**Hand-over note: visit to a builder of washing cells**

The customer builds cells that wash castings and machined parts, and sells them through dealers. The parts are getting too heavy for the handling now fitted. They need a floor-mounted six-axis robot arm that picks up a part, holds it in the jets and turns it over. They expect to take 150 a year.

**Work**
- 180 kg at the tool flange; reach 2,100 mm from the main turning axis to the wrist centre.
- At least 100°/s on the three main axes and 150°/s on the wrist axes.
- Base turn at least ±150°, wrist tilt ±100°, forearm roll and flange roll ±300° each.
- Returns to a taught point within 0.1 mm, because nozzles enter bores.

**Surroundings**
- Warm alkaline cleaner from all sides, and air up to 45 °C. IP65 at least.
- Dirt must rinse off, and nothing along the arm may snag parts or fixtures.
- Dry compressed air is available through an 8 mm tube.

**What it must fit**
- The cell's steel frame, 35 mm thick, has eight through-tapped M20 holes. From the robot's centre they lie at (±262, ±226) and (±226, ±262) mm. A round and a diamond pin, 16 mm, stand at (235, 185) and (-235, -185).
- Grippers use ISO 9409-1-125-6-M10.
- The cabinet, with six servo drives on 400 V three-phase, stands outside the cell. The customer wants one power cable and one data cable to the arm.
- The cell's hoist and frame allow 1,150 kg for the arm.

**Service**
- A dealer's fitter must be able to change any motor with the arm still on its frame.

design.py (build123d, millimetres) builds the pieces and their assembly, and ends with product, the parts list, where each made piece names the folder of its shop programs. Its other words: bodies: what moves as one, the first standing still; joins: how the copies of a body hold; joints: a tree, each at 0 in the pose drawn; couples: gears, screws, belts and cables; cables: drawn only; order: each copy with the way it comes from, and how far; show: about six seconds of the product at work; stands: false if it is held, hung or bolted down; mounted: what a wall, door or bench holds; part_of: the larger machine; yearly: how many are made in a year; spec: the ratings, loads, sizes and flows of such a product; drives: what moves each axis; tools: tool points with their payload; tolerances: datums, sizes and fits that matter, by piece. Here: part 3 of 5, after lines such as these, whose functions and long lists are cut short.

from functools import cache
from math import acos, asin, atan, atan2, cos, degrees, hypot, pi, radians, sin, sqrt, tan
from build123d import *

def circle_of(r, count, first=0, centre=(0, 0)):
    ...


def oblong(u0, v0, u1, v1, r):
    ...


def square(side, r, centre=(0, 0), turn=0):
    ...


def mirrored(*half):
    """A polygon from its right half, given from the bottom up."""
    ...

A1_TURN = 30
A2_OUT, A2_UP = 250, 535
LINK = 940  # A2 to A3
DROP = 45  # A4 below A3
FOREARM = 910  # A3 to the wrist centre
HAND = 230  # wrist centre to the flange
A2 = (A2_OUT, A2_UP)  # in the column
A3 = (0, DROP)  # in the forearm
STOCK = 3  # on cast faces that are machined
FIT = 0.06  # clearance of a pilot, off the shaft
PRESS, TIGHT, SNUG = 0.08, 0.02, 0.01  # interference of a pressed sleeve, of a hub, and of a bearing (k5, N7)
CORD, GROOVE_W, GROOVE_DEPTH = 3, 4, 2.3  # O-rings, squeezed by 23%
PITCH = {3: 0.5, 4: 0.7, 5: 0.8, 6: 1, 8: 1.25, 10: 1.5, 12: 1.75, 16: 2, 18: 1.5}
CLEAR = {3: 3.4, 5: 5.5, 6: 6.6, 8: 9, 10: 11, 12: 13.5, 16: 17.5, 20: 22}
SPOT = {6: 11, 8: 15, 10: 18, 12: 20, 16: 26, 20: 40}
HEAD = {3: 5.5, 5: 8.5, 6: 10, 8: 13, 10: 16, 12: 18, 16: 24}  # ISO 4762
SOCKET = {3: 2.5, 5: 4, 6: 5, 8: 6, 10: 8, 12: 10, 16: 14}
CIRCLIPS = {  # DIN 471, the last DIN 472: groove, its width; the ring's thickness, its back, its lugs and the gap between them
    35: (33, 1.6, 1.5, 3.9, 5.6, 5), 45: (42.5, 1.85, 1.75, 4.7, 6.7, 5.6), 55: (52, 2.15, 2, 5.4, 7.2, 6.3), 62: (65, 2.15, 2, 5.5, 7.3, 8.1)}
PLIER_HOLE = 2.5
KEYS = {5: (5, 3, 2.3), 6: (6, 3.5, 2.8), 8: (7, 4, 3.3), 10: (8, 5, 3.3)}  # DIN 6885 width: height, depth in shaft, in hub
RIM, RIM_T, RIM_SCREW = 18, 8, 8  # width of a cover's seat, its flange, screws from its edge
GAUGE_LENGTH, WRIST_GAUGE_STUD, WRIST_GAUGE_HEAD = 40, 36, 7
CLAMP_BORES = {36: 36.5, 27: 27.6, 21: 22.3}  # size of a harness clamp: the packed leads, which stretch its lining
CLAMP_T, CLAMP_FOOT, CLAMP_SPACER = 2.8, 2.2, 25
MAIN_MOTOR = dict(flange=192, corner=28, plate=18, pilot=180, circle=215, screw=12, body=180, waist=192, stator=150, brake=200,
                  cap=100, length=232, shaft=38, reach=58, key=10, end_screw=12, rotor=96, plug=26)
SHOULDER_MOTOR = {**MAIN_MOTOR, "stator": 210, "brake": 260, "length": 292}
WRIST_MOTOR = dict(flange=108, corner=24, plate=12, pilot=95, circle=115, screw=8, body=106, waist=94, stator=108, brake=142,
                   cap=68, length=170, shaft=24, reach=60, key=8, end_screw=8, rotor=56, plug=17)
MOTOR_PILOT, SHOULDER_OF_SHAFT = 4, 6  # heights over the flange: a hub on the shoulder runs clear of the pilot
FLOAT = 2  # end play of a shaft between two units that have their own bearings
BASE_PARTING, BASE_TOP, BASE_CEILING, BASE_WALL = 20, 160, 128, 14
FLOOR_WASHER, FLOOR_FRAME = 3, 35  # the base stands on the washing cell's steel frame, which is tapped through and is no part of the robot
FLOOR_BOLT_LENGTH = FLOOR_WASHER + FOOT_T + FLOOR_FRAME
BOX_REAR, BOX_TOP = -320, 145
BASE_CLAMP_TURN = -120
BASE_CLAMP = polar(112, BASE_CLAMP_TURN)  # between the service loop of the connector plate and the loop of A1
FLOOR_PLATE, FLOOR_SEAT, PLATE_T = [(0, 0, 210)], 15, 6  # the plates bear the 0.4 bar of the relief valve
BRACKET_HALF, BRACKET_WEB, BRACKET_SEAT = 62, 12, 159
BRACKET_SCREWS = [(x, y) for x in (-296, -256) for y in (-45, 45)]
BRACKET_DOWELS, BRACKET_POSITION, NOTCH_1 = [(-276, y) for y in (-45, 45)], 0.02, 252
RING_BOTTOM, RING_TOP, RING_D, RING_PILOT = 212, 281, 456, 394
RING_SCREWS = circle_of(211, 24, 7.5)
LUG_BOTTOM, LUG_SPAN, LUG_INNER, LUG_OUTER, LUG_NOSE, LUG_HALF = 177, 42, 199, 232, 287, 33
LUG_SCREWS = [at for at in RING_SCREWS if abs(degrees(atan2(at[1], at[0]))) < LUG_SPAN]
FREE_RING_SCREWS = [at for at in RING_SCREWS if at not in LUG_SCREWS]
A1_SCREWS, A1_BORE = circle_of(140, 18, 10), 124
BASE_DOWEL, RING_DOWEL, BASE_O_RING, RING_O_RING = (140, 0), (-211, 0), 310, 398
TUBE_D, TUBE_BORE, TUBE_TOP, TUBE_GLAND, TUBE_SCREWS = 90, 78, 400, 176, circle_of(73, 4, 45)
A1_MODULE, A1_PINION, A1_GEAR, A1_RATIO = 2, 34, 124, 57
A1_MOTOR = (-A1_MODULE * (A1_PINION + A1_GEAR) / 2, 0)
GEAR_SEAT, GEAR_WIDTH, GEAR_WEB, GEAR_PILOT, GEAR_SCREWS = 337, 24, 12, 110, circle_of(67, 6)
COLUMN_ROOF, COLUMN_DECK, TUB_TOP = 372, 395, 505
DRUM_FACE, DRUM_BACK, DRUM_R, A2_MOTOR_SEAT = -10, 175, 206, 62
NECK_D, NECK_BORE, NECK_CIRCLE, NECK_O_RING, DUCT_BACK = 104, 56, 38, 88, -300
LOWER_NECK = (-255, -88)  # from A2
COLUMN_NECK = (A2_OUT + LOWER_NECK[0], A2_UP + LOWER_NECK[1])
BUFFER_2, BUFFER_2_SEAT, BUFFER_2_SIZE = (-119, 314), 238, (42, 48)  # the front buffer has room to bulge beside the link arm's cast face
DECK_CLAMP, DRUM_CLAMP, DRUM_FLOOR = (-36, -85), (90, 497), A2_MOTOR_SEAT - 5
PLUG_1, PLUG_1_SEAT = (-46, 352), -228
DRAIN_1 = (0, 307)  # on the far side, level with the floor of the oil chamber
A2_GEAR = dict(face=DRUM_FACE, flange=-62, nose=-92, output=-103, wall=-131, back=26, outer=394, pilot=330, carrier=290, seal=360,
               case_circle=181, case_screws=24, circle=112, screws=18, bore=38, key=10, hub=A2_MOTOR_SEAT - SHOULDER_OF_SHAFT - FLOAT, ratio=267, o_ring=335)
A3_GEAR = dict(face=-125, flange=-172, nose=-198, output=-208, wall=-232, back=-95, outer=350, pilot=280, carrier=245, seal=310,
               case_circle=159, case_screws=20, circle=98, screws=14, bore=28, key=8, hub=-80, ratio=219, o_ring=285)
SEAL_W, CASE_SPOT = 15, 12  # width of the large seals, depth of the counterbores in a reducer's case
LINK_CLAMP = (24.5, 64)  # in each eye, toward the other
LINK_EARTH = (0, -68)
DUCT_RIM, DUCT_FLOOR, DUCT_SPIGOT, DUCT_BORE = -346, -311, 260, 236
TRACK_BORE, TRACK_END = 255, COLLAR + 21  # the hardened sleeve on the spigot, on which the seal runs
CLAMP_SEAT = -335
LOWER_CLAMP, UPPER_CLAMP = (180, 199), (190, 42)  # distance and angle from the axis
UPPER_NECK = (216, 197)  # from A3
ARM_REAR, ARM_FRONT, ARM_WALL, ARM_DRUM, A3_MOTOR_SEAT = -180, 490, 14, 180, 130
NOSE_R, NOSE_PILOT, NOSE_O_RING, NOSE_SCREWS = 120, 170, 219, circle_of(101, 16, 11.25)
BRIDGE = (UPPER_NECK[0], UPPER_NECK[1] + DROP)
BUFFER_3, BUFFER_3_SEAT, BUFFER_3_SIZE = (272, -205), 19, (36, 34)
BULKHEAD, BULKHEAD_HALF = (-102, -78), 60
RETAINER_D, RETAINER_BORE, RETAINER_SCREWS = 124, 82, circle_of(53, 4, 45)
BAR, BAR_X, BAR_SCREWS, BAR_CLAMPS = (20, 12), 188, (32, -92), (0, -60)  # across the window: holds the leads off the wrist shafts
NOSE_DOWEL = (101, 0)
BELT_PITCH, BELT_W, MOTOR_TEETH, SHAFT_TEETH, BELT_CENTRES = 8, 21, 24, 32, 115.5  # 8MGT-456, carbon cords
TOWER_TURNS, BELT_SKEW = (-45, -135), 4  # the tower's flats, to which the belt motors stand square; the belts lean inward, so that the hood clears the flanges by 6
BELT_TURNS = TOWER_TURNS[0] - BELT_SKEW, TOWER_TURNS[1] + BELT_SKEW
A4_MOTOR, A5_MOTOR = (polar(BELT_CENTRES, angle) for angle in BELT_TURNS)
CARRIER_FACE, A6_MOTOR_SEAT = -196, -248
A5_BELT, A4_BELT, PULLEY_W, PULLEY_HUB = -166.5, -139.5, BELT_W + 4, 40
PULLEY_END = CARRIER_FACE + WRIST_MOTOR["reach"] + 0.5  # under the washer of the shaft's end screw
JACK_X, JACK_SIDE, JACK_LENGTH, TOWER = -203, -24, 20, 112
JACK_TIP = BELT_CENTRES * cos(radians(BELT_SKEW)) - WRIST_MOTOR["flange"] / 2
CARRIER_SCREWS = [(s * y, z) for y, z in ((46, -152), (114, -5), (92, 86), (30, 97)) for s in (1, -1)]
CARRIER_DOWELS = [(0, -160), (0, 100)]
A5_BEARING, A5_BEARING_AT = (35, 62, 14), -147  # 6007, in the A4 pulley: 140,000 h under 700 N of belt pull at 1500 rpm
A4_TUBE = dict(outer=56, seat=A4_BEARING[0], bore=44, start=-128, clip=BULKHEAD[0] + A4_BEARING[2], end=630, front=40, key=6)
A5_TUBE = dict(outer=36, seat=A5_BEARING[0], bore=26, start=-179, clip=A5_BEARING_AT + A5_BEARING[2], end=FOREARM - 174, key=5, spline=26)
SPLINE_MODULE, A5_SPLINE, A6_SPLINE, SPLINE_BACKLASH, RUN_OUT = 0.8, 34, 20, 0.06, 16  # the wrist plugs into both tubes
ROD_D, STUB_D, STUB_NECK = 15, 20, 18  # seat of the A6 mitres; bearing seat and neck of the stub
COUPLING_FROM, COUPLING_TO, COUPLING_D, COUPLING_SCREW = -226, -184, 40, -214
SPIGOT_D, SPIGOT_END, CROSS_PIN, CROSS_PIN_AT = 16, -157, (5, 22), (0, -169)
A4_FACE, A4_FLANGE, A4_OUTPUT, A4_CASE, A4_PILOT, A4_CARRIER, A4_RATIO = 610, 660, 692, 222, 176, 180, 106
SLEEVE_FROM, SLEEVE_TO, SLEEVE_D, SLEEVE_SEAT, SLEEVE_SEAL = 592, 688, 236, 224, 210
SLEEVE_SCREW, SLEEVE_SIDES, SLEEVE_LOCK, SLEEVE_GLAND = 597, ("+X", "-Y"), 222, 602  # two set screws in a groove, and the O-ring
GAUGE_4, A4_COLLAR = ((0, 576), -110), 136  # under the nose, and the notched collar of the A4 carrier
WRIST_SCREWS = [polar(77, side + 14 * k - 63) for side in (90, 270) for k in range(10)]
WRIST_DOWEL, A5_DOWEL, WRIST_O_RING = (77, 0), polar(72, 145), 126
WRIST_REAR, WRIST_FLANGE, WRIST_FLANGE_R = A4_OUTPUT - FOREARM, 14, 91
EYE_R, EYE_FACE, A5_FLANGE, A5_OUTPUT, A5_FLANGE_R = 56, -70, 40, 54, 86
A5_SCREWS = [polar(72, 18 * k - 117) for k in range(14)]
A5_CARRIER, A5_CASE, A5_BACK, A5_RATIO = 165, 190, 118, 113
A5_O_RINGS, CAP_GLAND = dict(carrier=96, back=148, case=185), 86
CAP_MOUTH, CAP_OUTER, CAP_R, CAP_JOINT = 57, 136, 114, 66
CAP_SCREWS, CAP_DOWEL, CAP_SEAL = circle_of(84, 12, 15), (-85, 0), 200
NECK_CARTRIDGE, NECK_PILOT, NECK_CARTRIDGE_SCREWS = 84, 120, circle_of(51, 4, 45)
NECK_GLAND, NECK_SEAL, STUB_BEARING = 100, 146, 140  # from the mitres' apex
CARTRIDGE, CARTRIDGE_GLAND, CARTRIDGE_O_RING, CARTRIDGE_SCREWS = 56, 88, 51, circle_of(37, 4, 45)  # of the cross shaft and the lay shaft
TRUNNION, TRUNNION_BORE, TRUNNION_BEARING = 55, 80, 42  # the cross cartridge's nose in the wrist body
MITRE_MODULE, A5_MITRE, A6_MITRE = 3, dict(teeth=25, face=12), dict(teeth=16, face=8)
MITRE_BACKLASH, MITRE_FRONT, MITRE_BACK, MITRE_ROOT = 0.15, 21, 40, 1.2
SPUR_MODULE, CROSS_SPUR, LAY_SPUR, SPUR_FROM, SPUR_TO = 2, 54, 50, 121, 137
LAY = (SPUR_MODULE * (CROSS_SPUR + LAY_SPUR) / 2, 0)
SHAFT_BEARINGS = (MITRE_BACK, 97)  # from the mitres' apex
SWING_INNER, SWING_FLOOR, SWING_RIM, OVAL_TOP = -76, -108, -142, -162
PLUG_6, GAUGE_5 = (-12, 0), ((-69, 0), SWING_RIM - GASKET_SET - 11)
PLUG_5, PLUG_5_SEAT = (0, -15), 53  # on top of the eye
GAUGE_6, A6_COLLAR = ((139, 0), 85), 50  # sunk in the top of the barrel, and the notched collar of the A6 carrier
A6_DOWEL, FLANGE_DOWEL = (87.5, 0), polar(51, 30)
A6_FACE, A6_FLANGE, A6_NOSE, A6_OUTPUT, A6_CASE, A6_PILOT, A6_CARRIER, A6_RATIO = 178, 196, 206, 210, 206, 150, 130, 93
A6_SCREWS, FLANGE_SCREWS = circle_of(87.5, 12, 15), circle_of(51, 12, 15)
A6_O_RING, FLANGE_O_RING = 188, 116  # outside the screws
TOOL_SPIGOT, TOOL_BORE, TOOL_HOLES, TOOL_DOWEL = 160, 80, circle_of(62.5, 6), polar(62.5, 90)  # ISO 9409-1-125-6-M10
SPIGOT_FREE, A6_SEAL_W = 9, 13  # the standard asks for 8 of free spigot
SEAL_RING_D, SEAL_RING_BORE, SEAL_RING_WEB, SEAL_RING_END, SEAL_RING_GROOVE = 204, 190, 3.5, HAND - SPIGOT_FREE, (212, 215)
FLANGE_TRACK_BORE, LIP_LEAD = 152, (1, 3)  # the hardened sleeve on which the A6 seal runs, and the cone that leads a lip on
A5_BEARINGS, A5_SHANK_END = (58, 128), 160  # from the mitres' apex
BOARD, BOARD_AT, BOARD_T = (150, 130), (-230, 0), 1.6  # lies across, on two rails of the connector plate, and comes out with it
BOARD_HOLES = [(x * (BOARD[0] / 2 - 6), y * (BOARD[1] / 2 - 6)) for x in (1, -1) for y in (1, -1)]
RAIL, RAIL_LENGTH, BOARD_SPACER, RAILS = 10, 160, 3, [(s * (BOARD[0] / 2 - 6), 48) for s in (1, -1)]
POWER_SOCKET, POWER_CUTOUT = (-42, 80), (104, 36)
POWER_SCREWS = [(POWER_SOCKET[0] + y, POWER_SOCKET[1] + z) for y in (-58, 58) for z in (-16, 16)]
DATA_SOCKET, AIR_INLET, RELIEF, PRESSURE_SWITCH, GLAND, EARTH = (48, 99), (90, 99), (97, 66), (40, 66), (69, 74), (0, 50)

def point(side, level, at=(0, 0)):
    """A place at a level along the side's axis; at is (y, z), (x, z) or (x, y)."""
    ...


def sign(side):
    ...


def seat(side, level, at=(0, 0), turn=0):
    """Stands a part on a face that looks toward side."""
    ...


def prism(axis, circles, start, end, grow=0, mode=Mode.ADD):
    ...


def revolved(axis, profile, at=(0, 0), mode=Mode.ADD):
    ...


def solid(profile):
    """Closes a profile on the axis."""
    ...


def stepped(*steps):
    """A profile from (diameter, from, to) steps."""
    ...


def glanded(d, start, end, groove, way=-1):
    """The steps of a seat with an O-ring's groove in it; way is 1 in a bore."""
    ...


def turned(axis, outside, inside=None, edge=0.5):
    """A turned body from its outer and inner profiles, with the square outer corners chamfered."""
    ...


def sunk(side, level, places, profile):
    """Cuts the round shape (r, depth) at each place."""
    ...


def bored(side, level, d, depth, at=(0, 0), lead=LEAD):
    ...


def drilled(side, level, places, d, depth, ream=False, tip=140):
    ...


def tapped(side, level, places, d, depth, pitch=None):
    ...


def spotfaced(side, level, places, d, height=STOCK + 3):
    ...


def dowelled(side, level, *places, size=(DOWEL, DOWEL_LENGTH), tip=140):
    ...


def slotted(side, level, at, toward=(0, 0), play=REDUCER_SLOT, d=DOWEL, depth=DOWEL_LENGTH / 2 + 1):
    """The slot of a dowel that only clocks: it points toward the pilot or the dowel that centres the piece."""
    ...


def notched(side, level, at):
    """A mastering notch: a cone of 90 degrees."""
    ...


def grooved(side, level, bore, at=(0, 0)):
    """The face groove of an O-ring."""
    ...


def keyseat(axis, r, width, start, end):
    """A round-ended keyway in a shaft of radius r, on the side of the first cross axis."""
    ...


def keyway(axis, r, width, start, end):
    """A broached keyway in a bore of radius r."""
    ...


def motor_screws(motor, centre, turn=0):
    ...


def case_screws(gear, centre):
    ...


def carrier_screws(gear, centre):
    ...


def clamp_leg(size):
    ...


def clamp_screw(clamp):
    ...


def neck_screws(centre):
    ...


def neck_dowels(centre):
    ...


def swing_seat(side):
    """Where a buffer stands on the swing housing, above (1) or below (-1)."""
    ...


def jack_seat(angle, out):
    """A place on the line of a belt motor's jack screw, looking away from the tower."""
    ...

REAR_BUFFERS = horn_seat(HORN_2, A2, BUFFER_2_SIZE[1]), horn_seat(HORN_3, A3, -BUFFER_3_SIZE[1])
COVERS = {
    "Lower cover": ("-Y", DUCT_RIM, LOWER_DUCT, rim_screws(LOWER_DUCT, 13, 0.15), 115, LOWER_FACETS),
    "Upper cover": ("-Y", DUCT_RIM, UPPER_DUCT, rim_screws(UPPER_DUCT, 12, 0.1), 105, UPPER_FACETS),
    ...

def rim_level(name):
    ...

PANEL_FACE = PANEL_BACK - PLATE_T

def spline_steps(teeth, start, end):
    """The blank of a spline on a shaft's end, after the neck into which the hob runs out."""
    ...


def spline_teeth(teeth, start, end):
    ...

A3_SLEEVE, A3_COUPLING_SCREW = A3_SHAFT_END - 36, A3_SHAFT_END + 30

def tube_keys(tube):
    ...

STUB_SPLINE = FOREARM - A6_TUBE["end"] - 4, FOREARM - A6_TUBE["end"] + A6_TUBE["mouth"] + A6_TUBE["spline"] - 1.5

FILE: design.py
def make_a6_stub():
    shoulder, neck = MITRE_BACK + 13, STUB_BEARING + 7
    with BuildPart() as stub:
        turned("Z", [*stepped((ROD_D + SNUG, MITRE_FRONT, shoulder), (STUB_D + SNUG, shoulder, neck)), (STUB_NECK / 2, neck + 2), (STUB_NECK / 2, STUB_SPLINE[0]),
                     *stepped(*spline_steps(A6_SPLINE, *STUB_SPLINE))], edge=0.4)
        spline_teeth(A6_SPLINE, *STUB_SPLINE)
        keyseat("Z", ROD_D / 2, 5, *GEAR_SHAFT_KEYS[0])
    return stub.part


GEAR_SHAFT_KEYS = (MITRE_FRONT + 2, MITRE_FRONT + 18), (SPUR_TO - 26, SPUR_TO - 6)


def make_gear_shaft():
    near, far = SHAFT_BEARINGS
    with BuildPart() as shaft:
        turned("Z", stepped((ROD_D + SNUG, MITRE_FRONT, near + 9), (19, near + 9, far), (ROD_D, far, SPUR_TO - 0.5)), edge=0.4)
        for key in GEAR_SHAFT_KEYS:
            keyseat("Z", ROD_D / 2, 5, *key)
        tapped("+Z", SPUR_TO - 0.5, [(0, 0)], 6, 16)
    return shaft.part


def counterbored(level, places, d, depth, through):
    spotfaced("+Z", level - depth, places, SPOT[d], depth)
    drilled("+Z", level - depth, places, CLEAR[d], through - depth + 1)


def make_shaft_cartridge():
    """Hardened and plunge ground, as the trunnion's seals run on its nose."""
    (near, far), face, r = SHAFT_BEARINGS, -SWING_FLOOR, (TRUNNION + SNUG) / 2
    with BuildPart() as cartridge:
        turned("Z", [(r - 0.7, near), *stepped((2 * r, TRUNNION_BEARING, 72), *glanded(CARTRIDGE - FIT, 72, face, CARTRIDGE_GLAND), (92, face, face + 11))],
               stepped((32 - SNUG, near, near + 9), (28, near + 9, far), (32 - SNUG, far, face + 11)))
        counterbored(face + 11, CARTRIDGE_SCREWS, 6, 7, 11)
    return cartridge.part


def make_neck_cartridge():
    (near, far), face = A5_BEARINGS, -WRIST_REAR - 8
    with BuildPart() as cartridge:
        turned("Z", stepped((NECK_CARTRIDGE - 2, near, 86), *glanded(NECK_CARTRIDGE - FIT, 86, face, NECK_GLAND), (NECK_PILOT - FIT, face, face + 13)),
               stepped((68 - SNUG, near, near + 12), (62, near + 12, far), (68 - SNUG, far, NECK_SEAL), (72, NECK_SEAL, NECK_SEAL + 10), (73, NECK_SEAL + 10, face + 13)))
        counterbored(face + 13, NECK_CARTRIDGE_SCREWS, 6, 7, 13)
    return cartridge.part


def make_nose_housing():
    lock = SLEEVE_SCREW - 2.2, SLEEVE_SCREW + 2.2
    with BuildPart() as nose:
        turned("Z", [*stepped((NOSE_PILOT - FIT, ARM_FRONT - 6, ARM_FRONT), (2 * NOSE_R, ARM_FRONT, ARM_FRONT + 10)), (NOSE_R - 5, SLEEVE_FROM - 18),
                     (NOSE_R - 5, SLEEVE_FROM),
                     *stepped((SLEEVE_SEAT - FIT, SLEEVE_FROM, lock[0]), (SLEEVE_LOCK, *lock), *glanded(SLEEVE_SEAT - FIT, lock[1], A4_FACE, SLEEVE_GLAND))],
               stepped((150, ARM_FRONT - 6, A4_FACE - 26), (A4_PILOT, A4_FACE - 26, A4_FACE)))
        drilled("+Z", A4_FACE, NOSE_SCREWS, CLEAR[10], A4_FACE - ARM_FRONT + 1)
        dowelled("+Z", A4_FACE, NOSE_DOWEL)
        dowelled("-Z", ARM_FRONT, NOSE_DOWEL)
        spotfaced("-Y", GAUGE_4[1], [GAUGE_4[0]], 22, 8)
        tapped("-Y", GAUGE_4[1], [GAUGE_4[0]], 10, WRIST_GAUGE_STUD + 2)
    return nose.part


def make_a4_sleeve():
    r, lip = SLEEVE_D / 2, SLEEVE_TO - SEAL_W - 1
    with BuildPart() as sleeve:
        turned("Z", [(r, SLEEVE_FROM), (r, SLEEVE_TO - 12), (r - 3, SLEEVE_TO - 5), (r - 9, SLEEVE_TO)],
               stepped((SLEEVE_SEAT, SLEEVE_FROM, A4_FACE + 1), (A4_CASE + 1, A4_FACE + 1, lip - 6), (196, lip - 6, lip), (SLEEVE_SEAL, lip, SLEEVE_TO)))
        for side in SLEEVE_SIDES:
            tapped(side, sign(side) * r, [(0, SLEEVE_SCREW)], 4, 9)
    return sleeve.part


def make_tool_flange():
    with BuildPart() as flange:
        turned("Z", stepped((70 - FIT, A6_OUTPUT - 4, A6_OUTPUT), (FLANGE_TRACK_BORE + PRESS, A6_OUTPUT, SEAL_RING_END), (TOOL_SPIGOT, SEAL_RING_END, HAND)),
               stepped((40, A6_OUTPUT - 4, HAND - 8), (TOOL_BORE, HAND - 8, HAND)), edge=0.8)
        counterbored(HAND, FLANGE_SCREWS, 8, 9, HAND - A6_OUTPUT)
        tapped("+Z", HAND, TOOL_HOLES, 10, 13)  # ISO 9409-1; blind, so that no water gets behind the seal
        drilled("+Z", HAND, [TOOL_DOWEL], 10, 12, ream=True)
        dowelled("-Z", A6_OUTPUT, FLANGE_DOWEL)
    return flange.part


def make_flange_sleeve():
    """Hardened and plunge ground; pressed on with sealant."""
    r, start = TOOL_SPIGOT / 2, A6_OUTPUT - LIP_LEAD[1]
    with BuildPart() as sleeve:
        turned("Z", [(r - LIP_LEAD[0], start), (r, A6_OUTPUT), (r, SEAL_RING_END)], stepped((FLANGE_TRACK_BORE, start, SEAL_RING_END)))
    return sleeve.part


def make_seal_ring():
    """Lies under the heads of the A6 reducer's screws; between them a shoulder backs the seal."""
    start, web, shoulder, end = A6_FLANGE, A6_FLANGE + SEAL_RING_WEB, SEAL_RING_END - A6_SEAL_W, SEAL_RING_END
    with BuildPart() as ring:
        turned("Z", stepped((SEAL_RING_D, start, SEAL_RING_GROOVE[0]), (SEAL_RING_D - 5, *SEAL_RING_GROOVE), (SEAL_RING_D, SEAL_RING_GROOVE[1], end)),
               stepped((A6_PILOT, start, web), (SEAL_RING_BORE - 10, web, shoulder), (SEAL_RING_BORE, shoulder, end)))
        spotfaced("+Z", web, A6_SCREWS, 14, shoulder - web)
        drilled("-Z", start, A6_SCREWS, CLEAR[8], SEAL_RING_WEB + 1)
    return ring.part


# ================================================================ Bought: motors
def motor_case(m):
    r = m["rotor"] / 2
    with BuildPart() as case:
        prism("Z", square(m["flange"], m["corner"]), 0, m["plate"])
        revolved("Z", solid(stepped((m["pilot"] - FIT, -MOTOR_PILOT, 0))))
        motor_body(m, m["plate"], m["stator"])
        for x in (-1, 1):  # power and resolver sockets, turned toward the flange
            prism("Z", [(m["body"] / 2 + m["plug"] / 2 - 1, x * m["plug"] * 0.6, m["plug"] / 2)], m["stator"] - 1.6 * m["plug"], m["stator"])
        revolved("Z", solid([(m["shaft"] / 2 + 3.05, -5), (m["shaft"] / 2 + 3.05, m["plate"]), (r + 0.8, m["plate"]), (r + 0.8, m["stator"] - 8),
                             (m["shaft"] / 2 + 0.05, m["stator"] - 8), (m["shaft"] / 2 + 0.05, m["stator"])]), mode=Mode.SUBTRACT)
        drilled("+Z", m["plate"], motor_screws(m, (0, 0)), CLEAR[m["screw"]], m["plate"])
    return case.part


def motor_body(m, start, end):
    flat, cut = m["body"] / 2, m["waist"] / sqrt(2) - m["body"] / 2
    prism("Z", mirrored((cut, -flat, 3), (flat, -cut, 3), (flat, cut, 3), (cut, flat, 3)), start, end)


def shaft_key(r, width, start, end):
    """The key that comes in a bought shaft along z."""
    prism("X", [(0, level, width / 2 - 0.02) for level in (start + width / 2, end - width / 2)], r - 2, r - KEYS[width][1] + KEYS[width][0])


def motor_rotor(m):
    d = m["shaft"]
    with BuildPart() as rotor:
        turned("Z", stepped((d, -m["reach"], -SHOULDER_OF_SHAFT), (d + 6, -SHOULDER_OF_SHAFT, m["plate"] + 0.1), (m["rotor"], m["plate"] + 0.1, m["stator"] - 8.1),
                            (d, m["stator"] - 8.1, m["length"] - 8)))
        shaft_key(d / 2, m["key"], 4 - m["reach"], -10)
        tapped("-Z", -m["reach"], [(0, 0)], m["end_screw"], 28)
    return rotor.part


def motor_brake(m):
    with BuildPart() as brake:
        motor_body(m, m["stator"], m["brake"])
        revolved("Z", solid(stepped((m["shaft"] + 2, m["stator"], m["brake"]))), mode=Mode.SUBTRACT)
    return brake.part


def motor_resolver(m):
    with BuildPart() as cap:
        turned("Z", stepped((m["cap"], m["brake"], m["length"])), edge=4)
        revolved("Z", solid(stepped((m["shaft"] + 2, m["brake"], m["length"] - 5))), mode=Mode.SUBTRACT)
    return cap.part


# ================================================================ Bought: cycloidal reducers, axis z
def raceway(d, start, end, play=0):
    """A main bearing's face, with the rib by which case and carrier hold each other."""
    rib = start + (end - start) * 0.35 - play, start + (end - start) * 0.65 + play
    return stepped((d + 2 * play, start, rib[0]), (d + 10 + 2 * play, *rib), (d + 2 * play, rib[1], end))


def plain_threads(side, level, places, d, depth):
    sunk(side, level, places, solid([(d / 2, 0), (d / 2, depth)]))


def threads(side, level, places, d, depth, male=False, pitch=None):
    return [{"male": male, "d": d, "pitch": pitch or PITCH[d], "from": list(point(side, level, at)), "to": list(point(side, level - sign(side) * depth, at))} for at in places]


def make_a1_reducer_case():
    with BuildPart() as case:
        turned("Z", stepped((RING_PILOT, BASE_TOP + 4, RING_BOTTOM), (RING_D, RING_BOTTOM, RING_TOP), (RING_PILOT - FIT, RING_TOP, RING_TOP + 15)),
               raceway(340, BASE_TOP + 4, RING_TOP + 15, 0.05), edge=1)
        drilled("+Z", RING_TOP, RING_SCREWS, CLEAR[12], RING_TOP - RING_BOTTOM)
        slotted("+Z", RING_TOP, RING_DOWEL)
    return case.part


def make_a1_reducer_carrier():
    with BuildPart() as carrier:
        turned("Z", [*stepped((A1_BORE - FIT, BASE_TOP - 6, BASE_TOP), (340, BASE_TOP, BASE_TOP + 4)), *raceway(340, BASE_TOP + 4, RING_TOP + 15)],
               [*stepped(*glanded(TUBE_D + 0.2, BASE_TOP - 6, 202, TUBE_GLAND, 1)), *raceway(124, 202, RING_TOP + 15, 0.05)])
        plain_threads("-Z", BASE_TOP, A1_SCREWS, 16, 32)
        slotted("-Z", BASE_TOP, BASE_DOWEL)
    return carrier.part


def make_a1_reducer_input():
    with BuildPart() as sleeve:
        turned("Z", [*raceway(124, 202, RING_TOP + 15), *stepped((124, RING_TOP + 15, 316), (156, 316, GEAR_SEAT), (GEAR_PILOT - FIT, GEAR_SEAT, GEAR_SEAT + 8))],
               stepped((98, 202, GEAR_SEAT + 8)))
        plain_threads("+Z", GEAR_SEAT, GEAR_SCREWS, 8, 17)
    return sleeve.part


def arm_reducer_case(g):
    with BuildPart() as case:
        turned("Z", stepped((g["pilot"], g["nose"], g["flange"]), (g["outer"], g["flange"], g["face"]), (g["pilot"] - FIT, g["face"], g["back"])),
               raceway(g["carrier"] - FIT, g["nose"], g["back"], 0.05), edge=1)
        spotfaced("-Z", g["flange"] + CASE_SPOT, case_screws(g, (0, 0)), SPOT[12], CASE_SPOT)
        drilled("-Z", g["flange"], case_screws(g, (0, 0)), CLEAR[12], g["face"] - g["flange"])
        slotted("+Z", g["face"], (0, -g["case_circle"]))
    return case.part


def arm_reducer_carrier(g):
    with BuildPart() as carrier:
        turned("Z", [*stepped((g["carrier"] - FIT, g["output"], g["nose"])), *raceway(g["carrier"] - FIT, g["nose"], g["back"])])
        revolved("Z", solid(raceway(g["bore"] + 18, g["nose"], g["back"], 0.05)), mode=Mode.SUBTRACT)
        plain_threads("-Z", g["output"], carrier_screws(g, (0, 0)), 16, 32)
        slotted("-Z", g["output"], (0, -g["circle"]))
    return carrier.part


def arm_reducer_input(g, socket):
    with BuildPart() as shaft:
        turned("Z", [*raceway(g["bore"] + 18, g["nose"], g["back"]), (g["bore"] / 2 + 9, g["hub"])])
        bored("+Z", g["hub"], g["bore"], g["hub"] - socket)
        keyway("Z", g["bore"] / 2, g["key"], socket, g["hub"])
    return shaft.part


def make_a4_reducer_case():
    with BuildPart() as case:
        turned("Z", stepped((A4_PILOT - FIT, A4_FACE - 24, A4_FACE), (A4_CASE - 1, A4_FACE, A4_FLANGE)), raceway(150, A4_FACE - 24, A4_FLANGE, 0.05))
        counterbored(A4_FLANGE, NOSE_SCREWS, 10, 11, A4_FLANGE - A4_FACE)
        slotted("-Z", A4_FACE, NOSE_DOWEL)
    return case.part


def make_a4_reducer_carrier():
    with BuildPart() as carrier:
        collar = GAUGE_4[0][1] - 8, A4_FACE - 24
        turned("Z", [*stepped((A4_COLLAR, *collar)), *raceway(150, A4_FACE - 24, A4_FLANGE), *stepped((150, A4_FLANGE, A4_FLANGE + 2), (A4_CARRIER, A4_FLANGE + 2, A4_OUTPUT))],
               [*stepped((A4_COLLAR - 16, *collar)), *raceway(68, A4_FACE - 24, 640, 0.05), *stepped((44, 640, A4_OUTPUT - 6), (NECK_PILOT, A4_OUTPUT - 6, A4_OUTPUT))])
        notched("-Y", -A4_COLLAR / 2, GAUGE_4[0])
        plain_threads("+Z", A4_OUTPUT, WRIST_SCREWS, 10, 25)
        slotted("+Z", A4_OUTPUT, WRIST_DOWEL)
    return carrier.part


def make_a4_reducer_input():
    start, end = A4_FACE - 24, A4_TUBE["end"] + FLOAT
    with BuildPart() as sleeve:
        turned("Z", raceway(68, start, 640), stepped((A4_TUBE["seat"] + 2, start, start + 5), (A4_TUBE["seat"], start + 5, end), (42, end, 640)))
        keyway("Z", A4_TUBE["seat"] / 2, 6, start, end)
    return sleeve.part


def make_a5_reducer_case():
    with BuildPart() as case:
        turned("Z", stepped(*glanded(A5_CASE - FIT, 78, A5_BACK, CAP_GLAND)), [*raceway(140, 78, A5_BACK - 4, 0.05), *stepped((20, A5_BACK - 4, A5_BACK))])
        grooved("+Z", A5_BACK, A5_O_RINGS["back"])
        plain_threads("+Z", A5_BACK, CAP_SCREWS, 8, 18)
        slotted("+Z", A5_BACK, CAP_DOWEL)
    return case.part


def make_a5_reducer_carrier():
    with BuildPart() as carrier:
        turned("Z", [*stepped((NECK_CARTRIDGE - FIT, A5_OUTPUT - 6, A5_OUTPUT), (A5_CARRIER, A5_OUTPUT, 76), (140, 76, 78)), *raceway(140, 78, A5_BACK - 4)[:-1], (70, A5_BACK - 5)])
        revolved("Z", solid([*stepped((44, A5_OUTPUT - 6, A5_OUTPUT + 2)), *raceway(36, A5_OUTPUT + 2, A5_BACK - 5, 0.05)]), mode=Mode.SUBTRACT)
        plain_threads("-Z", A5_OUTPUT, A5_SCREWS, 8, 19)
        slotted("-Z", A5_OUTPUT, (A5_DOWEL[0], -A5_DOWEL[1]))
    return carrier.part


def make_a5_reducer_input():
    with BuildPart() as shaft:
        turned("Z", raceway(36, A5_OUTPUT + 2, A5_BACK - 5))
        bored("-Z", A5_OUTPUT + 2, 20, 32)
        keyway("Z", 10, 6, A5_OUTPUT + 2, A5_OUTPUT + 34)
    return shaft.part


def make_a6_reducer_case():
    with BuildPart() as case:
        turned("Z", stepped((A6_PILOT - FIT, A6_FACE - 30, A6_FACE), (A6_CASE, A6_FACE, A6_FLANGE), (A6_PILOT - FIT, A6_FLANGE, A6_NOSE)),
               raceway(A6_CARRIER, A6_FACE - 30, A6_NOSE, 0.05))
        drilled("+Z", A6_FLANGE, A6_SCREWS, CLEAR[8], A6_FLANGE - A6_FACE)
        grooved("+Z", A6_FLANGE, A6_O_RING)
        slotted("-Z", A6_FACE, A6_DOWEL)
    return case.part


def make_a6_reducer_carrier():
    with BuildPart() as carrier:
        collar = GAUGE_6[0][0] - 5, A6_FACE - 30
        turned("Z", [*stepped((A6_COLLAR, *collar)), *raceway(A6_CARRIER, A6_FACE - 30, A6_NOSE), (A6_CARRIER / 2, A6_OUTPUT)])
        revolved("Z", solid([*stepped((A6_COLLAR - 12, *collar)), *raceway(24, A6_FACE - 30, 196, 0.05)]), mode=Mode.SUBTRACT)
        notched("+Y", A6_COLLAR / 2, (0, GAUGE_6[0][0]))
        slotted("+Z", A6_OUTPUT, FLANGE_DOWEL)
        bored("+Z", A6_OUTPUT, 70, 5)
        grooved("+Z", A6_OUTPUT, FLANGE_O_RING)
        plain_threads("+Z", A6_OUTPUT, FLANGE_SCREWS, 8, 18)
    return carrier.part


def make_a6_reducer_input():
    start, shoulder = LAY[0] + MITRE_FRONT, LAY[0] + MITRE_BACK
    with BuildPart() as shaft:
        turned("Z", [*stepped((ROD_D, start, shoulder), (24, shoulder, A6_FACE - 30)), *raceway(24, A6_FACE - 30, 196)])
        keyseat("Z", ROD_D / 2, 5, *(LAY[0] + level for level in GEAR_SHAFT_KEYS[0]))
    return shaft.part


# ================================================================ Bought: standard parts
@cache
def cap_screw(d, length):
    with BuildPart() as screw:
        turned("Z", stepped((d, -length, 0), (HEAD[d], 0, d)), edge=d / 12)
        with BuildSketch(Plane.XY.offset(d)):
            RegularPolygon(SOCKET[d] / 2, 6, major_radius=False)
        extrude(amount=-0.55 * d, mode=Mode.SUBTRACT)
    return screw.part


@cache
def set_screw(d, length):
    with BuildPart() as screw:
        turned("Z", stepped((d, -length, 0)), edge=0.12 * d)
        hexagon(d / 2, -d / 2, 0, Mode.SUBTRACT)
    return screw.part


def make_earth_nut():
    with BuildPart() as nut:
        hexagon(13, 0, 6.8)
        plain_threads("-Z", 0, [(0, 0)], 8, 6.8)
    return nut.part


def hexagon(across, start, end, mode=Mode.ADD):
    extrude(Face(Wire.make_polygon([(*at, start) for at in circle_of(across / sqrt(3), 6)])), end - start, dir=(0, 0, 1), mode=mode)


def make_floor_bolt():
    with BuildPart() as bolt:
        hexagon(30, 0, 12.5)
        revolved("Z", solid([(18, 0), (18, 10.3), (14.5, 12.5)]), mode=Mode.INTERSECT)
        turned("Z", stepped((20, -FLOOR_BOLT_LENGTH, 0)), edge=0)
    return bolt.part


@cache
def plain_ring(bore, outer, width):
    with BuildPart() as ring:
        turned("Z", stepped((outer, 0, width)), stepped((bore, 0, width)), edge=0)
    return ring.part


@cache
def inner_ring(bore, outer, width):
    with BuildPart() as ring:
        turned("Z", stepped((bore + 0.32 * (outer - bore), 0, width)), stepped((bore, 0, width)), edge=0)
    return ring.part


@cache
def outer_ring(bore, outer, width):
    land, shield = outer - 0.3 * (outer - bore), bore + 0.32 * (outer - bore) + 0.1
    with BuildPart() as ring:
        turned("Z", stepped((outer, 0, width)), stepped((land, 0, 0.3), (shield, 0.3, width - 0.3), (land, width - 0.3, width)), edge=0)
    return ring.part


@cache
def shaft_seal(shaft, outer, width):
    r, big = shaft / 2, outer / 2
    with BuildPart() as seal:
        revolved("Z", [(r + 1.5, 0), (big, 0), (big, width), (big - 2, width), (big - 2, 2.5), (r + 4, 2.5), (r + 4, width - 2), (r + 1, width - 2),
                       (r, width - 3), (r, width - 4.5), (r + 1.5, 2.5)])
    return seal.part


@cache
def parallel_key(width, length):
    """Lies along z from 0, on the plane x = 0."""
    with BuildPart() as key:
        prism("X", [(0, level, width / 2) for level in (width / 2, length - width / 2)], 0, KEYS[width][0])
    return key.part


@cache
def dowel(d, length):
    with BuildPart() as pin:
        turned("Z", stepped((d, 0, length)), edge=d / 10)
    return pin.part


@cache
def o_ring(bore):
    with BuildPart() as ring:
        Torus((bore + CORD) / 2, CORD / 2)
    return ring.part


@cache
def cable_clamp(size):
    """Its screw is on the origin, and the harness runs along x."""
    r, leg = CLAMP_BORES[size] / 2 + CLAMP_T, clamp_leg(size)
    with BuildPart() as clamp:
        prism("X", [(-leg, r, r)], -7.5, 7.5)
        prism("Z", oblong(-7.5, -leg, 7.5, 8, 2), 0, CLAMP_FOOT)
        prism("X", [(-leg, r, r - CLAMP_T)], -8, 8, mode=Mode.SUBTRACT)
        drilled("-Z", 0, [(0, 0)], CLEAR[6], CLAMP_T)
    return clamp.part


def make_wear_sleeve():
    r = DUCT_SPIGOT / 2
    with BuildPart() as sleeve:
        turned("Z", [(r, DUCT_BACK), (r, TRACK_END - 3), (r - 1, TRACK_END)], stepped((TRACK_BORE, DUCT_BACK, TRACK_END)))
    return sleeve.part


def shaft_circlip(d):
    groove, _, thickness, back, lug, gap = CIRCLIPS[d]
    inner, across = groove / 2, gap / 2 + PLIER_HOLE
    with BuildPart() as ring:
        with BuildSketch() as flat:
            with Locations((0, 0.2 * back)):
                Circle(inner + 0.8 * back)  # off centre: the ring thins toward its lugs
            with Locations((-across, -0.6 * inner), (across, -0.6 * inner)):
                Rectangle(2 * PLIER_HOLE, inner + lug, align=(Align.CENTER, Align.MAX))
            Circle(inner + lug, mode=Mode.INTERSECT)
            Circle(inner, mode=Mode.SUBTRACT)
            Rectangle(gap, inner + 2 * lug, align=(Align.CENTER, Align.MAX), mode=Mode.SUBTRACT)
            fillet(flat.vertices(), 0.15 * back)
            with Locations(*[(side * across, -sqrt((inner + lug - PLIER_HOLE) ** 2 - across**2)) for side in (-1, 1)]):
                Circle(PLIER_HOLE / 2, mode=Mode.SUBTRACT)
        extrude(amount=thickness)
    return ring.part


def bore_circlip(d):
    groove, _, thickness, back, lug, gap = CIRCLIPS[d]
    outer, across = groove / 2, gap / 2 + PLIER_HOLE
    reach = outer - lug + PLIER_HOLE
    turn = asin(across / reach)
    with BuildPart() as ring:
        with BuildSketch() as flat:
            Circle(outer + back)
            with Locations((0, -0.2 * back)):
                Circle(outer - 0.8 * back, mode=Mode.SUBTRACT)
            with Locations(Rot(Z=degrees(turn)) * Pos(-gap / 4, -outer)):
                Rectangle(2 * PLIER_HOLE + gap / 2, 2 * lug)
            mirror(about=Plane.YZ)
            Circle(outer, mode=Mode.INTERSECT)
            Rectangle(gap, 2 * outer, align=(Align.CENTER, Align.MAX), mode=Mode.SUBTRACT)
            fillet(flat.vertices(), 0.2 * back)
            with Locations(*[(side * across, -reach * cos(turn)) for side in (-1, 1)]):
                Circle(PLIER_HOLE / 2, mode=Mode.SUBTRACT)
        extrude(amount=thickness)
    return ring.part


def belt_radius(teeth):
    return teeth * BELT_PITCH / 2 / pi - 0.8


def pulley(teeth, middle, hub, bores, keyed, key, flange=6, nose=()):
    """The hub, the bores, the one that is keyed and the nose beyond the hub are (diameter, from, to)."""
    r, start, end = belt_radius(teeth), middle - PULLEY_W / 2, middle + PULLEY_W / 2
    rim = (2 * r + flange, start, start + 1.5), (2 * r, start + 1.5, end - 1.5), (2 * r + flange, end - 1.5, end)
    steps = [step for step in ((*hub[:2], start), *rim, (hub[0], end, hub[2]), *nose) if step[1] < step[2]]
    with BuildPart() as wheel:
        turned("Z", stepped(*steps), stepped(*bores), edge=0)
        plain_threads("+Z", end - 1.5, circle_of(r - 0.9, teeth), 5, PULLEY_W - 3)  # the tooth gaps
        keyway("Z", keyed[0] / 2, key, *keyed[1:])
    return wheel.part


def motor_pulley(middle):
    """Has no flanges, so that it slides into the belt with its motor. The shaft's end screw draws it against the shoulder."""
    start, end = CARRIER_FACE + SHOULDER_OF_SHAFT, middle + PULLEY_W / 2
    bores = [(WRIST_MOTOR["shaft"], start, PULLEY_END), *[(32, PULLEY_END, end)] * (end > PULLEY_END)]
    return pulley(MOTOR_TEETH, middle, (PULLEY_HUB, start, PULLEY_END), bores, bores[0], WRIST_MOTOR["key"], flange=-8)


def make_a5_pulley():
    """Its hub holds the inner ring of the 6007 against the tube's circlip."""
    bore = A5_TUBE["seat"] - TIGHT, A5_BELT - PULLEY_W / 2, A5_BEARING_AT
    return pulley(SHAFT_TEETH, A5_BELT, (44, *bore[1:]), [bore], bore, A5_TUBE["key"])


def make_a4_pulley():
    """Carries the 6007 between a shoulder and a circlip; its nose holds the inner ring of the 6011 against the tube's circlip."""
    start, shoulder, tube, end, d = A4_BELT - PULLEY_W / 2, A5_TUBE["clip"], A4_TUBE["start"], BULKHEAD[0], A4_TUBE["seat"] - TIGHT
    seat_d, (groove, width, *_) = A5_BEARING[1] - SNUG, CIRCLIPS[A5_BEARING[1]]
    bores = ((seat_d, start, A5_BEARING_AT - width), (groove, A5_BEARING_AT - width, A5_BEARING_AT), (seat_d, A5_BEARING_AT, shoulder), (A4_TUBE["outer"], shoulder, tube),
             (d, tube, end))
    return pulley(SHAFT_TEETH, A4_BELT, (70, start, end - 3), bores, (d, shoulder, end), A4_TUBE["key"], nose=[(65, end - 3, end)])


def make_belt():  # without its teeth
    wheels = [(0, 0, belt_radius(SHAFT_TEETH)), (BELT_CENTRES, 0, belt_radius(MOTOR_TEETH))]
    with BuildPart() as belt:
        prism("Z", wheels, -BELT_W / 2, BELT_W / 2, 2.5)
        prism("Z", wheels, -BELT_W / 2, BELT_W / 2, mode=Mode.SUBTRACT)
    return belt.part


@cache
def buffer(d, height, stud=10):
    with BuildPart() as rubber:
        turned("Z", stepped((stud, -11, 0), (d, 0, height)), edge=1)
    return rubber.part


def make_oil_plug():
    with BuildPart() as plug:
        turned("Z", stepped((18, -12, 0), (23, 0, 4)))
        hexagon(8, -3.5, 4, Mode.SUBTRACT)
    return plug.part


@cache
def fitting(thread, across, d, height, bore):
    """A connector or air fitting, screwed into the connector plate."""
    with BuildPart() as part:
        turned("Z", stepped((thread, -8, 0), (d, 0, height)))
        hexagon(across, 0, 6)
        revolved("Z", solid(stepped((bore, height - 8, height))), mode=Mode.SUBTRACT)
    return part.part


def make_cable_gland():
    with BuildPart() as gland:
        turned("Z", [*stepped((12, -8, 7), (16, 7, 17)), (6, 22)], stepped((7, -8, 12), (4, 12, 22)))
        hexagon(15, 0, 3.5)
        revolved("Z", solid(stepped((7, 0, 3.5))), mode=Mode.SUBTRACT)
    return gland.part


def make_power_socket():
    wide, high = POWER_CUTOUT
    with BuildPart() as socket:
        prism("Z", oblong(-65, -22, 65, 22, 4), 0, 5)
        prism("Z", oblong(-wide / 2, -high / 2 - 2, wide / 2, high / 2 + 2, 4), 5, 28)
        prism("Z", oblong(2 - wide / 2, 1 - high / 2, wide / 2 - 2, high / 2 - 1, 3), -16, 0)
        prism("Z", oblong(3 - wide / 2, 1 - high / 2, wide / 2 - 3, high / 2 - 1, 2), 16, 28, mode=Mode.SUBTRACT)
        plain_threads("+Z", 16, [(11 * i - 42, 11 * j - 11) for i in range(4) for j in range(3)], 6, 8)  # the contacts of A1 to A3, and earth
        plain_threads("+Z", 16, [(8 * i + 4, 11 * j - 11) for i in range(3) for j in range(3)], 3, 8)  # of A4 to A6
        plain_threads("+Z", 16, [(6 * i + 30, 7 * j - 10.5) for i in range(3) for j in range(4)], 2, 8)  # of the brakes
        drilled("+Z", 5, [(y - POWER_SOCKET[0], z - POWER_SOCKET[1]) for y, z in POWER_SCREWS], CLEAR[5], 5)
    return socket.part


# ================================================================ Places
COLUMN = Pos(0, 0, FLOOR_FRAME)
BASE, SHOULDER = COLUMN * Rot(0, 0, A1_TURN), COLUMN * Pos(A2_OUT, 0, A2_UP)
ELBOW = SHOULDER * Pos(0, 0, LINK)
ARM = ELBOW * Pos(0, 0, -DROP)
WRIST = ARM * Pos(FOREARM, 0, 0)
A2_AXIS, A3_AXIS, A5_AXIS = (frame * seat("+Y", 0) for frame in (SHOULDER, ELBOW, WRIST))
A4_AXIS, A6_AXIS, NECK_AXIS = ARM * seat("+X", 0), WRIST * seat("+X", 0), WRIST * seat("-X", 0)

# The turns of the wrist's gear shafts, at which their teeth mesh
HALF_TOOTH = 180 / A6_MITRE["teeth"]
LAY_TURN = 180 / LAY_SPUR - HALF_TOOTH * CROSS_SPUR / LAY_SPUR
GEAR_SHAFTS = [WRIST * seat("-Y", 0, turn=HALF_TOOTH), WRIST * seat("-Y", 0, LAY, LAY_TURN)]
A6_INPUT = WRIST * seat("+X", 0, turn=HALF_TOOTH - LAY_TURN)
CARTRIDGES = [WRIST * seat("-Y", 0), WRIST * seat("-Y", 0, LAY)]
MITRES = [NECK_AXIS, *GEAR_SHAFTS, A6_INPUT * Pos(0, 0, LAY[0])]

MAIN_MOTORS = [COLUMN * seat("+Z", COLUMN_DECK, A1_MOTOR), COLUMN * seat("+Y", A2_MOTOR_SEAT, A2, 180), ARM * seat("+Y", A3_MOTOR_SEAT, A3)]
MAIN_ROTORS = [COLUMN * seat("+Z", COLUMN_DECK, A1_MOTOR, 180 / A1_PINION), COLUMN * seat("+Y", A2_MOTOR_SEAT, A2), MAIN_MOTORS[2]]
WRIST_SEATS = [(CARRIER_FACE, A4_MOTOR, 225), (CARRIER_FACE, A5_MOTOR, 315), (A6_MOTOR_SEAT, (0, 0), 45)]
WRIST_MOTORS = [ARM * seat("-X", *place) for place in WRIST_SEATS]
WRIST_ROTORS = [ARM * seat("-X", level, at) for level, at, _ in WRIST_SEATS]
BELTS = [ARM * seat("+X", level, turn=angle) for level, angle in zip((A4_BELT, A5_BELT), BELT_TURNS)]
MOTOR_PULLEYS = [ARM * seat("+X", 0, at) for at in (A4_MOTOR, A5_MOTOR)]
BOARD_PLACE = BASE * seat("+Z", RAILS[0][1] + RAIL / 2 + BOARD_SPACER, BOARD_AT, 90)
PLUGS = [COLUMN * seat("-Y", PLUG_1_SEAT, PLUG_1), WRIST * seat("+Y", CAP_OUTER + 1), WRIST * seat("-Y", OVAL_TOP + 2, PLUG_6),
         COLUMN * seat("+Y", -PLUG_1_SEAT, DRAIN_1), WRIST * seat("+Z", PLUG_5_SEAT, PLUG_5)]
WRIST_GAUGES = [axis * seat(side, level, at) for axis, side, (at, level) in ((A4_AXIS, "-Y", GAUGE_4), (WRIST, "-Y", GAUGE_5), (WRIST, "+Z", GAUGE_6))]

A2_BUFFERS = [COLUMN * seat("+X", BUFFER_2_SEAT + STOCK, BUFFER_2), COLUMN * REAR_BUFFERS[0]]
A3_BUFFERS = [ARM * seat("-Z", BUFFER_3_SEAT, BUFFER_3), ARM * REAR_BUFFERS[1]]
A5_BUFFERS = [WRIST * swing_seat(side) for side in (1, -1)]


def on(frame, side, level, places):
    return [frame * seat(side, level, at) for at in places]


def along(axis, level):
    return axis * Pos(0, 0, level)


def against(axis, level):
    return along(axis, level) * Rot(180, 0, 0)


def keyed(axis, d, width, level):
    return axis * Pos(d / 2 - KEYS[width][1], 0, level)


KEYS_5X16 = [keyed(axis, ROD_D, 5, GEAR_SHAFT_KEYS[0][0]) for axis in MITRES]
KEYS_5X20 = [*(keyed(axis, ROD_D, 5, GEAR_SHAFT_KEYS[1][0]) for axis in GEAR_SHAFTS), keyed(A4_AXIS, A5_TUBE["seat"], 5, tube_keys(A5_TUBE)[0][0])]
KEYS_6X20 = [*(keyed(A4_AXIS, A4_TUBE["seat"], 6, start) for start, _ in tube_keys(A4_TUBE)), keyed(A5_AXIS, 20, 6, 61)]
BEARINGS_6002 = [along(axis, level) for axis in CARTRIDGES for level in SHAFT_BEARINGS]
BEARINGS_6909 = [along(NECK_AXIS, level) for level in A5_BEARINGS]
BEARING_6011, BEARING_6007 = along(A4_AXIS, BULKHEAD[0]), along(A4_AXIS, A5_BEARING_AT)
BEARING_6302, BEARING_6804, BEARING_6911 = along(NECK_AXIS, MITRE_BACK), along(NECK_AXIS, STUB_BEARING), along(CARTRIDGES[0], TRUNNION_BEARING)
TRUNNION_SEALS = [face(CARTRIDGES[0], TRUNNION_BEARING + 20) for face in (against, along)]  # back to back: one holds the oil, one the water
SLEEVE_SCREWS = [A4_AXIS * seat(side, sign(side) * (SLEEVE_LOCK / 2 + 6), (0, SLEEVE_SCREW)) for side in SLEEVE_SIDES]
SHORT_SET_SCREWS = [A3_AXIS * seat("+Y", MAIN_MOTOR["shaft"] / 2 + 6, (0, A3_COUPLING_SCREW)), A4_AXIS * seat("+Y", WRIST_MOTOR["shaft"] / 2 + 6, (0, COUPLING_SCREW)),
                    *(along(place, WRIST_GAUGE_HEAD) for place in WRIST_GAUGES)]
COUPLING_PIN = A4_AXIS * seat("+Y", -CROSS_PIN[1] / 2, CROSS_PIN_AT)
JACK_SCREWS = [against(ARM * jack_seat(angle, JACK_TIP), -JACK_LENGTH) for angle in TOWER_TURNS]
BELT_MOTOR_SEATS = [screw for place in WRIST_MOTORS[:2] for screw in on(place, "+Z", WRIST_MOTOR["plate"], motor_screws(WRIST_MOTOR, (0, 0)))]
CLAMPS = {  # on both sides of A1, A2 and A3, and before the motors: the size of each, the body it moves with, its seat, its spacer
    "Base clamp": (36, "base", BASE * seat("-Z", BASE_CEILING, BASE_CLAMP, BASE_CLAMP_TURN - 90), CLAMP_SPACER),
    "Deck clamp": (27, "column", COLUMN * seat("+Z", COLUMN_DECK + STOCK, DECK_CLAMP, 90), CLAMP_SPACER),
    "Drum clamp": (21, "column", COLUMN * seat("+Y", DRUM_FLOOR, DRUM_CLAMP, 200), 0),
    "Lower clamp": (27, "column", SHOULDER * seat("-Y", CLAMP_SEAT, clamp_screw(LOWER_CLAMP), LOWER_CLAMP[1] + 180), 0),
    "Shoulder clamp": (27, "link arm", SHOULDER * seat("-Y", A2_GEAR["wall"] - 2, LINK_CLAMP, 270), CLAMP_SPACER),
    "Elbow clamp": (27, "link arm", ELBOW * seat("-Y", A3_GEAR["wall"] - 2, (LINK_CLAMP[0], -LINK_CLAMP[1]), 270), CLAMP_SPACER),
    "Upper clamp": (27, "forearm", ELBOW * seat("-Y", CLAMP_SEAT, clamp_screw(UPPER_CLAMP), UPPER_CLAMP[1] + 180), 0),
    "Bar clamp": (27, "forearm", ARM * seat("-Y", A3_MOTOR_SEAT, (BAR_X, BAR_CLAMPS[0]), 90), CLAMP_SPACER),
    "Wrist clamp": (21, "forearm", ARM * seat("-Y", A3_MOTOR_SEAT, (BAR_X, BAR_CLAMPS[1]), 90), CLAMP_SPACER),
}
DOWELS = {  # what is located: the piece that holds the dowels, the body it moves with, their seats
    "A1 carrier": ("Base", "base", on(BASE, "+Z", BASE_TOP, [BASE_DOWEL])),
    "Stop bracket": ("Base", "base", on(BASE, "+Z", BOX_TOP, BRACKET_DOWELS)),
    "A1 ring": ("Column", "column", on(COLUMN, "-Z", RING_TOP, [RING_DOWEL])),
    "A2 case": ("Column", "column", on(SHOULDER, "-Y", DRUM_FACE, [(0, A2_GEAR["case_circle"])])),
    "Lower duct": ("Column", "column", on(COLUMN, "-Y", DUCT_BACK, neck_dowels(COLUMN_NECK))),
    "A2 carrier": ("Link arm", "link arm", on(SHOULDER, "+Y", A2_GEAR["output"], [(0, A2_GEAR["circle"])])),
    "A3 carrier": ("Link arm", "link arm", on(ELBOW, "+Y", A3_GEAR["output"], [(0, A3_GEAR["circle"])])),
    "A3 case": ("Forearm", "forearm", on(ELBOW, "-Y", A3_GEAR["face"], [(0, A3_GEAR["case_circle"])])),
    "Upper duct": ("Forearm", "forearm", on(ARM, "-Y", DUCT_BACK, neck_dowels(BRIDGE))),
    "Motor carrier": ("Forearm", "forearm", on(ARM, "-X", ARM_REAR, CARRIER_DOWELS)),
    "Nose": ("Nose housing", "forearm", on(ARM, "+X", ARM_FRONT, [NOSE_DOWEL])),
    "A4 case": ("Nose housing", "forearm", on(ARM, "+X", A4_FACE, [NOSE_DOWEL])),
    "Wrist": ("Wrist body", "wrist", on(WRIST, "-X", WRIST_REAR, [WRIST_DOWEL])),
    "A5 carrier": ("Wrist body", "wrist", on(WRIST, "+Y", A5_OUTPUT, [A5_DOWEL])),
    "A5 case": ("A5 cap", "swing", on(WRIST, "-Y", A5_BACK, [CAP_DOWEL])),
    "A6 case": ("Swing housing", "swing", on(WRIST, "+X", A6_FACE, [A6_DOWEL])),
    "Tool flange": ("Tool flange", "flange", on(WRIST, "-X", A6_OUTPUT, [FLANGE_DOWEL])),
}
IN_FACE, IN_GLAND = Pos(0, 0, -GROOVE_DEPTH / 2), Pos(0, 0, GROOVE_W / 2)
O_RINGS = {  # the bore of each, and its grooves
    "Base O-ring": (BASE_O_RING, [COLUMN * seat("+Z", BASE_TOP) * IN_FACE]),
    "Tube O-ring": (TUBE_D - 1, [COLUMN * seat("+Z", TUBE_GLAND) * IN_GLAND]),
    "Ring O-ring": (RING_O_RING, [COLUMN * seat("-Z", RING_TOP) * IN_FACE]),
    "A2 O-ring": (A2_GEAR["o_ring"], [SHOULDER * seat("-Y", DRUM_FACE) * IN_FACE]),
    "A3 O-ring": (A3_GEAR["o_ring"], [ELBOW * seat("-Y", A3_GEAR["face"]) * IN_FACE]),
    "Neck O-ring": (NECK_O_RING, [frame * seat("+Y", DUCT_BACK, at) * IN_FACE for frame, at in ((SHOULDER, LOWER_NECK), (ELBOW, UPPER_NECK))]),
    "Nose O-ring": (NOSE_O_RING, [along(A4_AXIS, ARM_FRONT) * IN_FACE, along(A4_AXIS, SLEEVE_GLAND) * IN_GLAND]),
    "Wrist O-ring": (WRIST_O_RING, [WRIST * seat("-X", WRIST_REAR) * IN_FACE]),
    "Neck cartridge O-ring": (NECK_CARTRIDGE - 5, [along(NECK_AXIS, NECK_GLAND) * IN_GLAND]),
    "A5 carrier O-ring": (A5_O_RINGS["carrier"], [along(A5_AXIS, A5_OUTPUT) * IN_FACE]),
    "A5 case O-ring": (A5_O_RINGS["case"], [along(A5_AXIS, CAP_GLAND) * IN_GLAND]),
    "A5 back O-ring": (A5_O_RINGS["back"], [along(A5_AXIS, A5_BACK) * IN_FACE]),
    "Cartridge O-ring": (CARTRIDGE_O_RING, [along(axis, CARTRIDGE_GLAND) * IN_GLAND for axis in CARTRIDGES]),
    "A6 O-ring": (A6_O_RING, [along(A6_AXIS, level) * IN_FACE for level in (A6_FACE, A6_FLANGE)]),
    "Flange O-ring": (FLANGE_O_RING, [along(A6_AXIS, A6_OUTPUT) * IN_FACE]),
}


def o_rings(name):
    bore, places = O_RINGS[name]
    return [place * o_ring(bore) for place in places]


def clamps_of(size):
    return [along(place, spacer) * cable_clamp(size) for its, _, place, spacer in CLAMPS.values() if its == size]


def cover_screws(frame, name, thickness=RIM_T):
    side, _, _, places, *_ = COVERS[name]
    return on(frame, side, rim_level(name) + sign(side) * thickness, places)


def motor_bolts(motor, place):
    return on(place, "+Z", motor["plate"], motor_screws(motor, (0, 0)))


BOLTING = {  # what is bolted: thread and length, the body it moves with, the screws' seats
    "A1 carrier": ((16, 60), "base", on(BASE, "-Z", BASE_CEILING, A1_SCREWS)),
    "Tube flange": ((6, 20), "base", on(BASE, "-Z", BASE_CEILING - 8, TUBE_SCREWS)),
    **{name: ((6, 40 if spacer else 16), body, [along(place, spacer + CLAMP_FOOT)]) for name, (_, body, place, spacer) in CLAMPS.items()},
    "Stop bracket": ((12, 30), "base", on(BASE, "+Z", BRACKET_SEAT, BRACKET_SCREWS)),
    "Floor plate": ((6, 20), "base", cover_screws(BASE, "Floor plate", PLATE_T)),
    "Connector plate": ((6, 20), "base", cover_screws(BASE, "Connector plate", PLATE_T)),
    "Power socket": ((5, 12), "base", on(BASE, "-X", PANEL_FACE - 5, POWER_SCREWS)),
    "Earth": ((8, 16), "base", on(BASE, "-X", PANEL_FACE, [EARTH])),
    "Board rails": ((5, 16), "base", on(BASE, "-X", PANEL_FACE - 1, RAILS)),
    "Board": ((3, 12), "base", on(BOARD_PLACE, "+Z", BOARD_T, BOARD_HOLES)),
    "A1 ring": ((12, 90), "column", on(COLUMN, "-Z", RING_BOTTOM, FREE_RING_SCREWS)),
    "Stop lug": ((12, 120), "column", on(COLUMN, "-Z", LUG_BOTTOM, LUG_SCREWS)),
    "A1 gear": ((8, 25), "A1 input", on(COLUMN, "+Z", GEAR_SEAT + GEAR_WEB, GEAR_SCREWS)),
    "A1 pinion": ((12, 30), "A1 rotor", on(MAIN_ROTORS[0], "-Z", -MAIN_MOTOR["reach"] - 6, [(0, 0)])),
    "A1 motor": ((12, 40), "column", motor_bolts(MAIN_MOTOR, MAIN_MOTORS[0])),
    "A2 motor": ((12, 40), "column", motor_bolts(SHOULDER_MOTOR, MAIN_MOTORS[1])),
    "A2 case": ((12, 60), "column", on(COLUMN, "-Y", A2_GEAR["flange"] + CASE_SPOT, case_screws(A2_GEAR, A2))),
    "Lower duct": ((8, 25), "column", on(SHOULDER, "-Y", DUCT_FLOOR, neck_screws(LOWER_NECK))),
    "Lower cover": ((6, 20), "column", cover_screws(SHOULDER, "Lower cover")),
    "A1 hood": ((6, 20), "column", cover_screws(COLUMN, "A1 hood")),
    "A2 cover": ((6, 20), "column", cover_screws(COLUMN, "A2 cover")),
    "A2 carrier": ((16, 55), "link arm", on(SHOULDER, "-Y", A2_GEAR["wall"], carrier_screws(A2_GEAR, (0, 0)))),
    "Link earth": ((8, 16), "link arm", on(SHOULDER, "-Y", A2_GEAR["wall"], [LINK_EARTH])),
    "A3 carrier": ((16, 50), "link arm", on(ELBOW, "-Y", A3_GEAR["wall"], carrier_screws(A3_GEAR, (0, 0)))),
    "A3 case": ((12, 55), "forearm", on(ARM, "-Y", A3_GEAR["flange"] + CASE_SPOT, case_screws(A3_GEAR, A3))),
    "A3 motor": ((12, 40), "forearm", motor_bolts(MAIN_MOTOR, MAIN_MOTORS[2])),
    "Upper duct": ((8, 25), "forearm", on(ELBOW, "-Y", DUCT_FLOOR, neck_screws(UPPER_NECK))),
    "Harness bar": ((6, 25), "forearm", on(ARM, "+Y", A3_MOTOR_SEAT + BAR[1], [(BAR_X, z) for z in BAR_SCREWS])),
    "Upper cover": ((6, 20), "forearm", cover_screws(ELBOW, "Upper cover")),
    "A3 cover": ((6, 20), "forearm", cover_screws(ARM, "A3 cover")),
    "Rear hood": ((6, 20), "forearm", cover_screws(ARM, "Rear hood")),
    "Bearing retainer": ((6, 16), "forearm", on(ARM, "-X", BULKHEAD[0] - PLATE_T, RETAINER_SCREWS)),
    "Motor carrier": ((8, 30), "forearm", on(ARM, "-X", CARRIER_FACE, CARRIER_SCREWS)),  # lies on flange sealant, which is not drawn
    "Belt motors": ((6, 25), "forearm", [along(place, 3) for place in BELT_MOTOR_SEATS]),
    "A6 motor": ((8, 25), "forearm", motor_bolts(WRIST_MOTOR, WRIST_MOTORS[2])),
    "A4 motor pulley": ((8, 25), "A4 rotor", [along(MOTOR_PULLEYS[0], PULLEY_END + 3)]),
    "A5 motor pulley": ((8, 25), "A5 rotor", [along(MOTOR_PULLEYS[1], PULLEY_END + 3)]),
    "Nose": ((10, 180), "forearm", on(ARM, "+X", A4_FLANGE - 11, NOSE_SCREWS)),
    "Wrist": ((10, 35), "wrist", on(WRIST, "+X", WRIST_REAR + WRIST_FLANGE, WRIST_SCREWS)),
    "Neck cartridge": ((6, 16), "wrist", on(WRIST, "-X", WRIST_REAR + 2, NECK_CARTRIDGE_SCREWS)),
    "A5 carrier": ((8, 30), "wrist", on(WRIST, "-Y", A5_FLANGE, A5_SCREWS)),
    "A5 case": ((8, 25), "swing", on(WRIST, "+Y", CAP_OUTER - 7, CAP_SCREWS)),
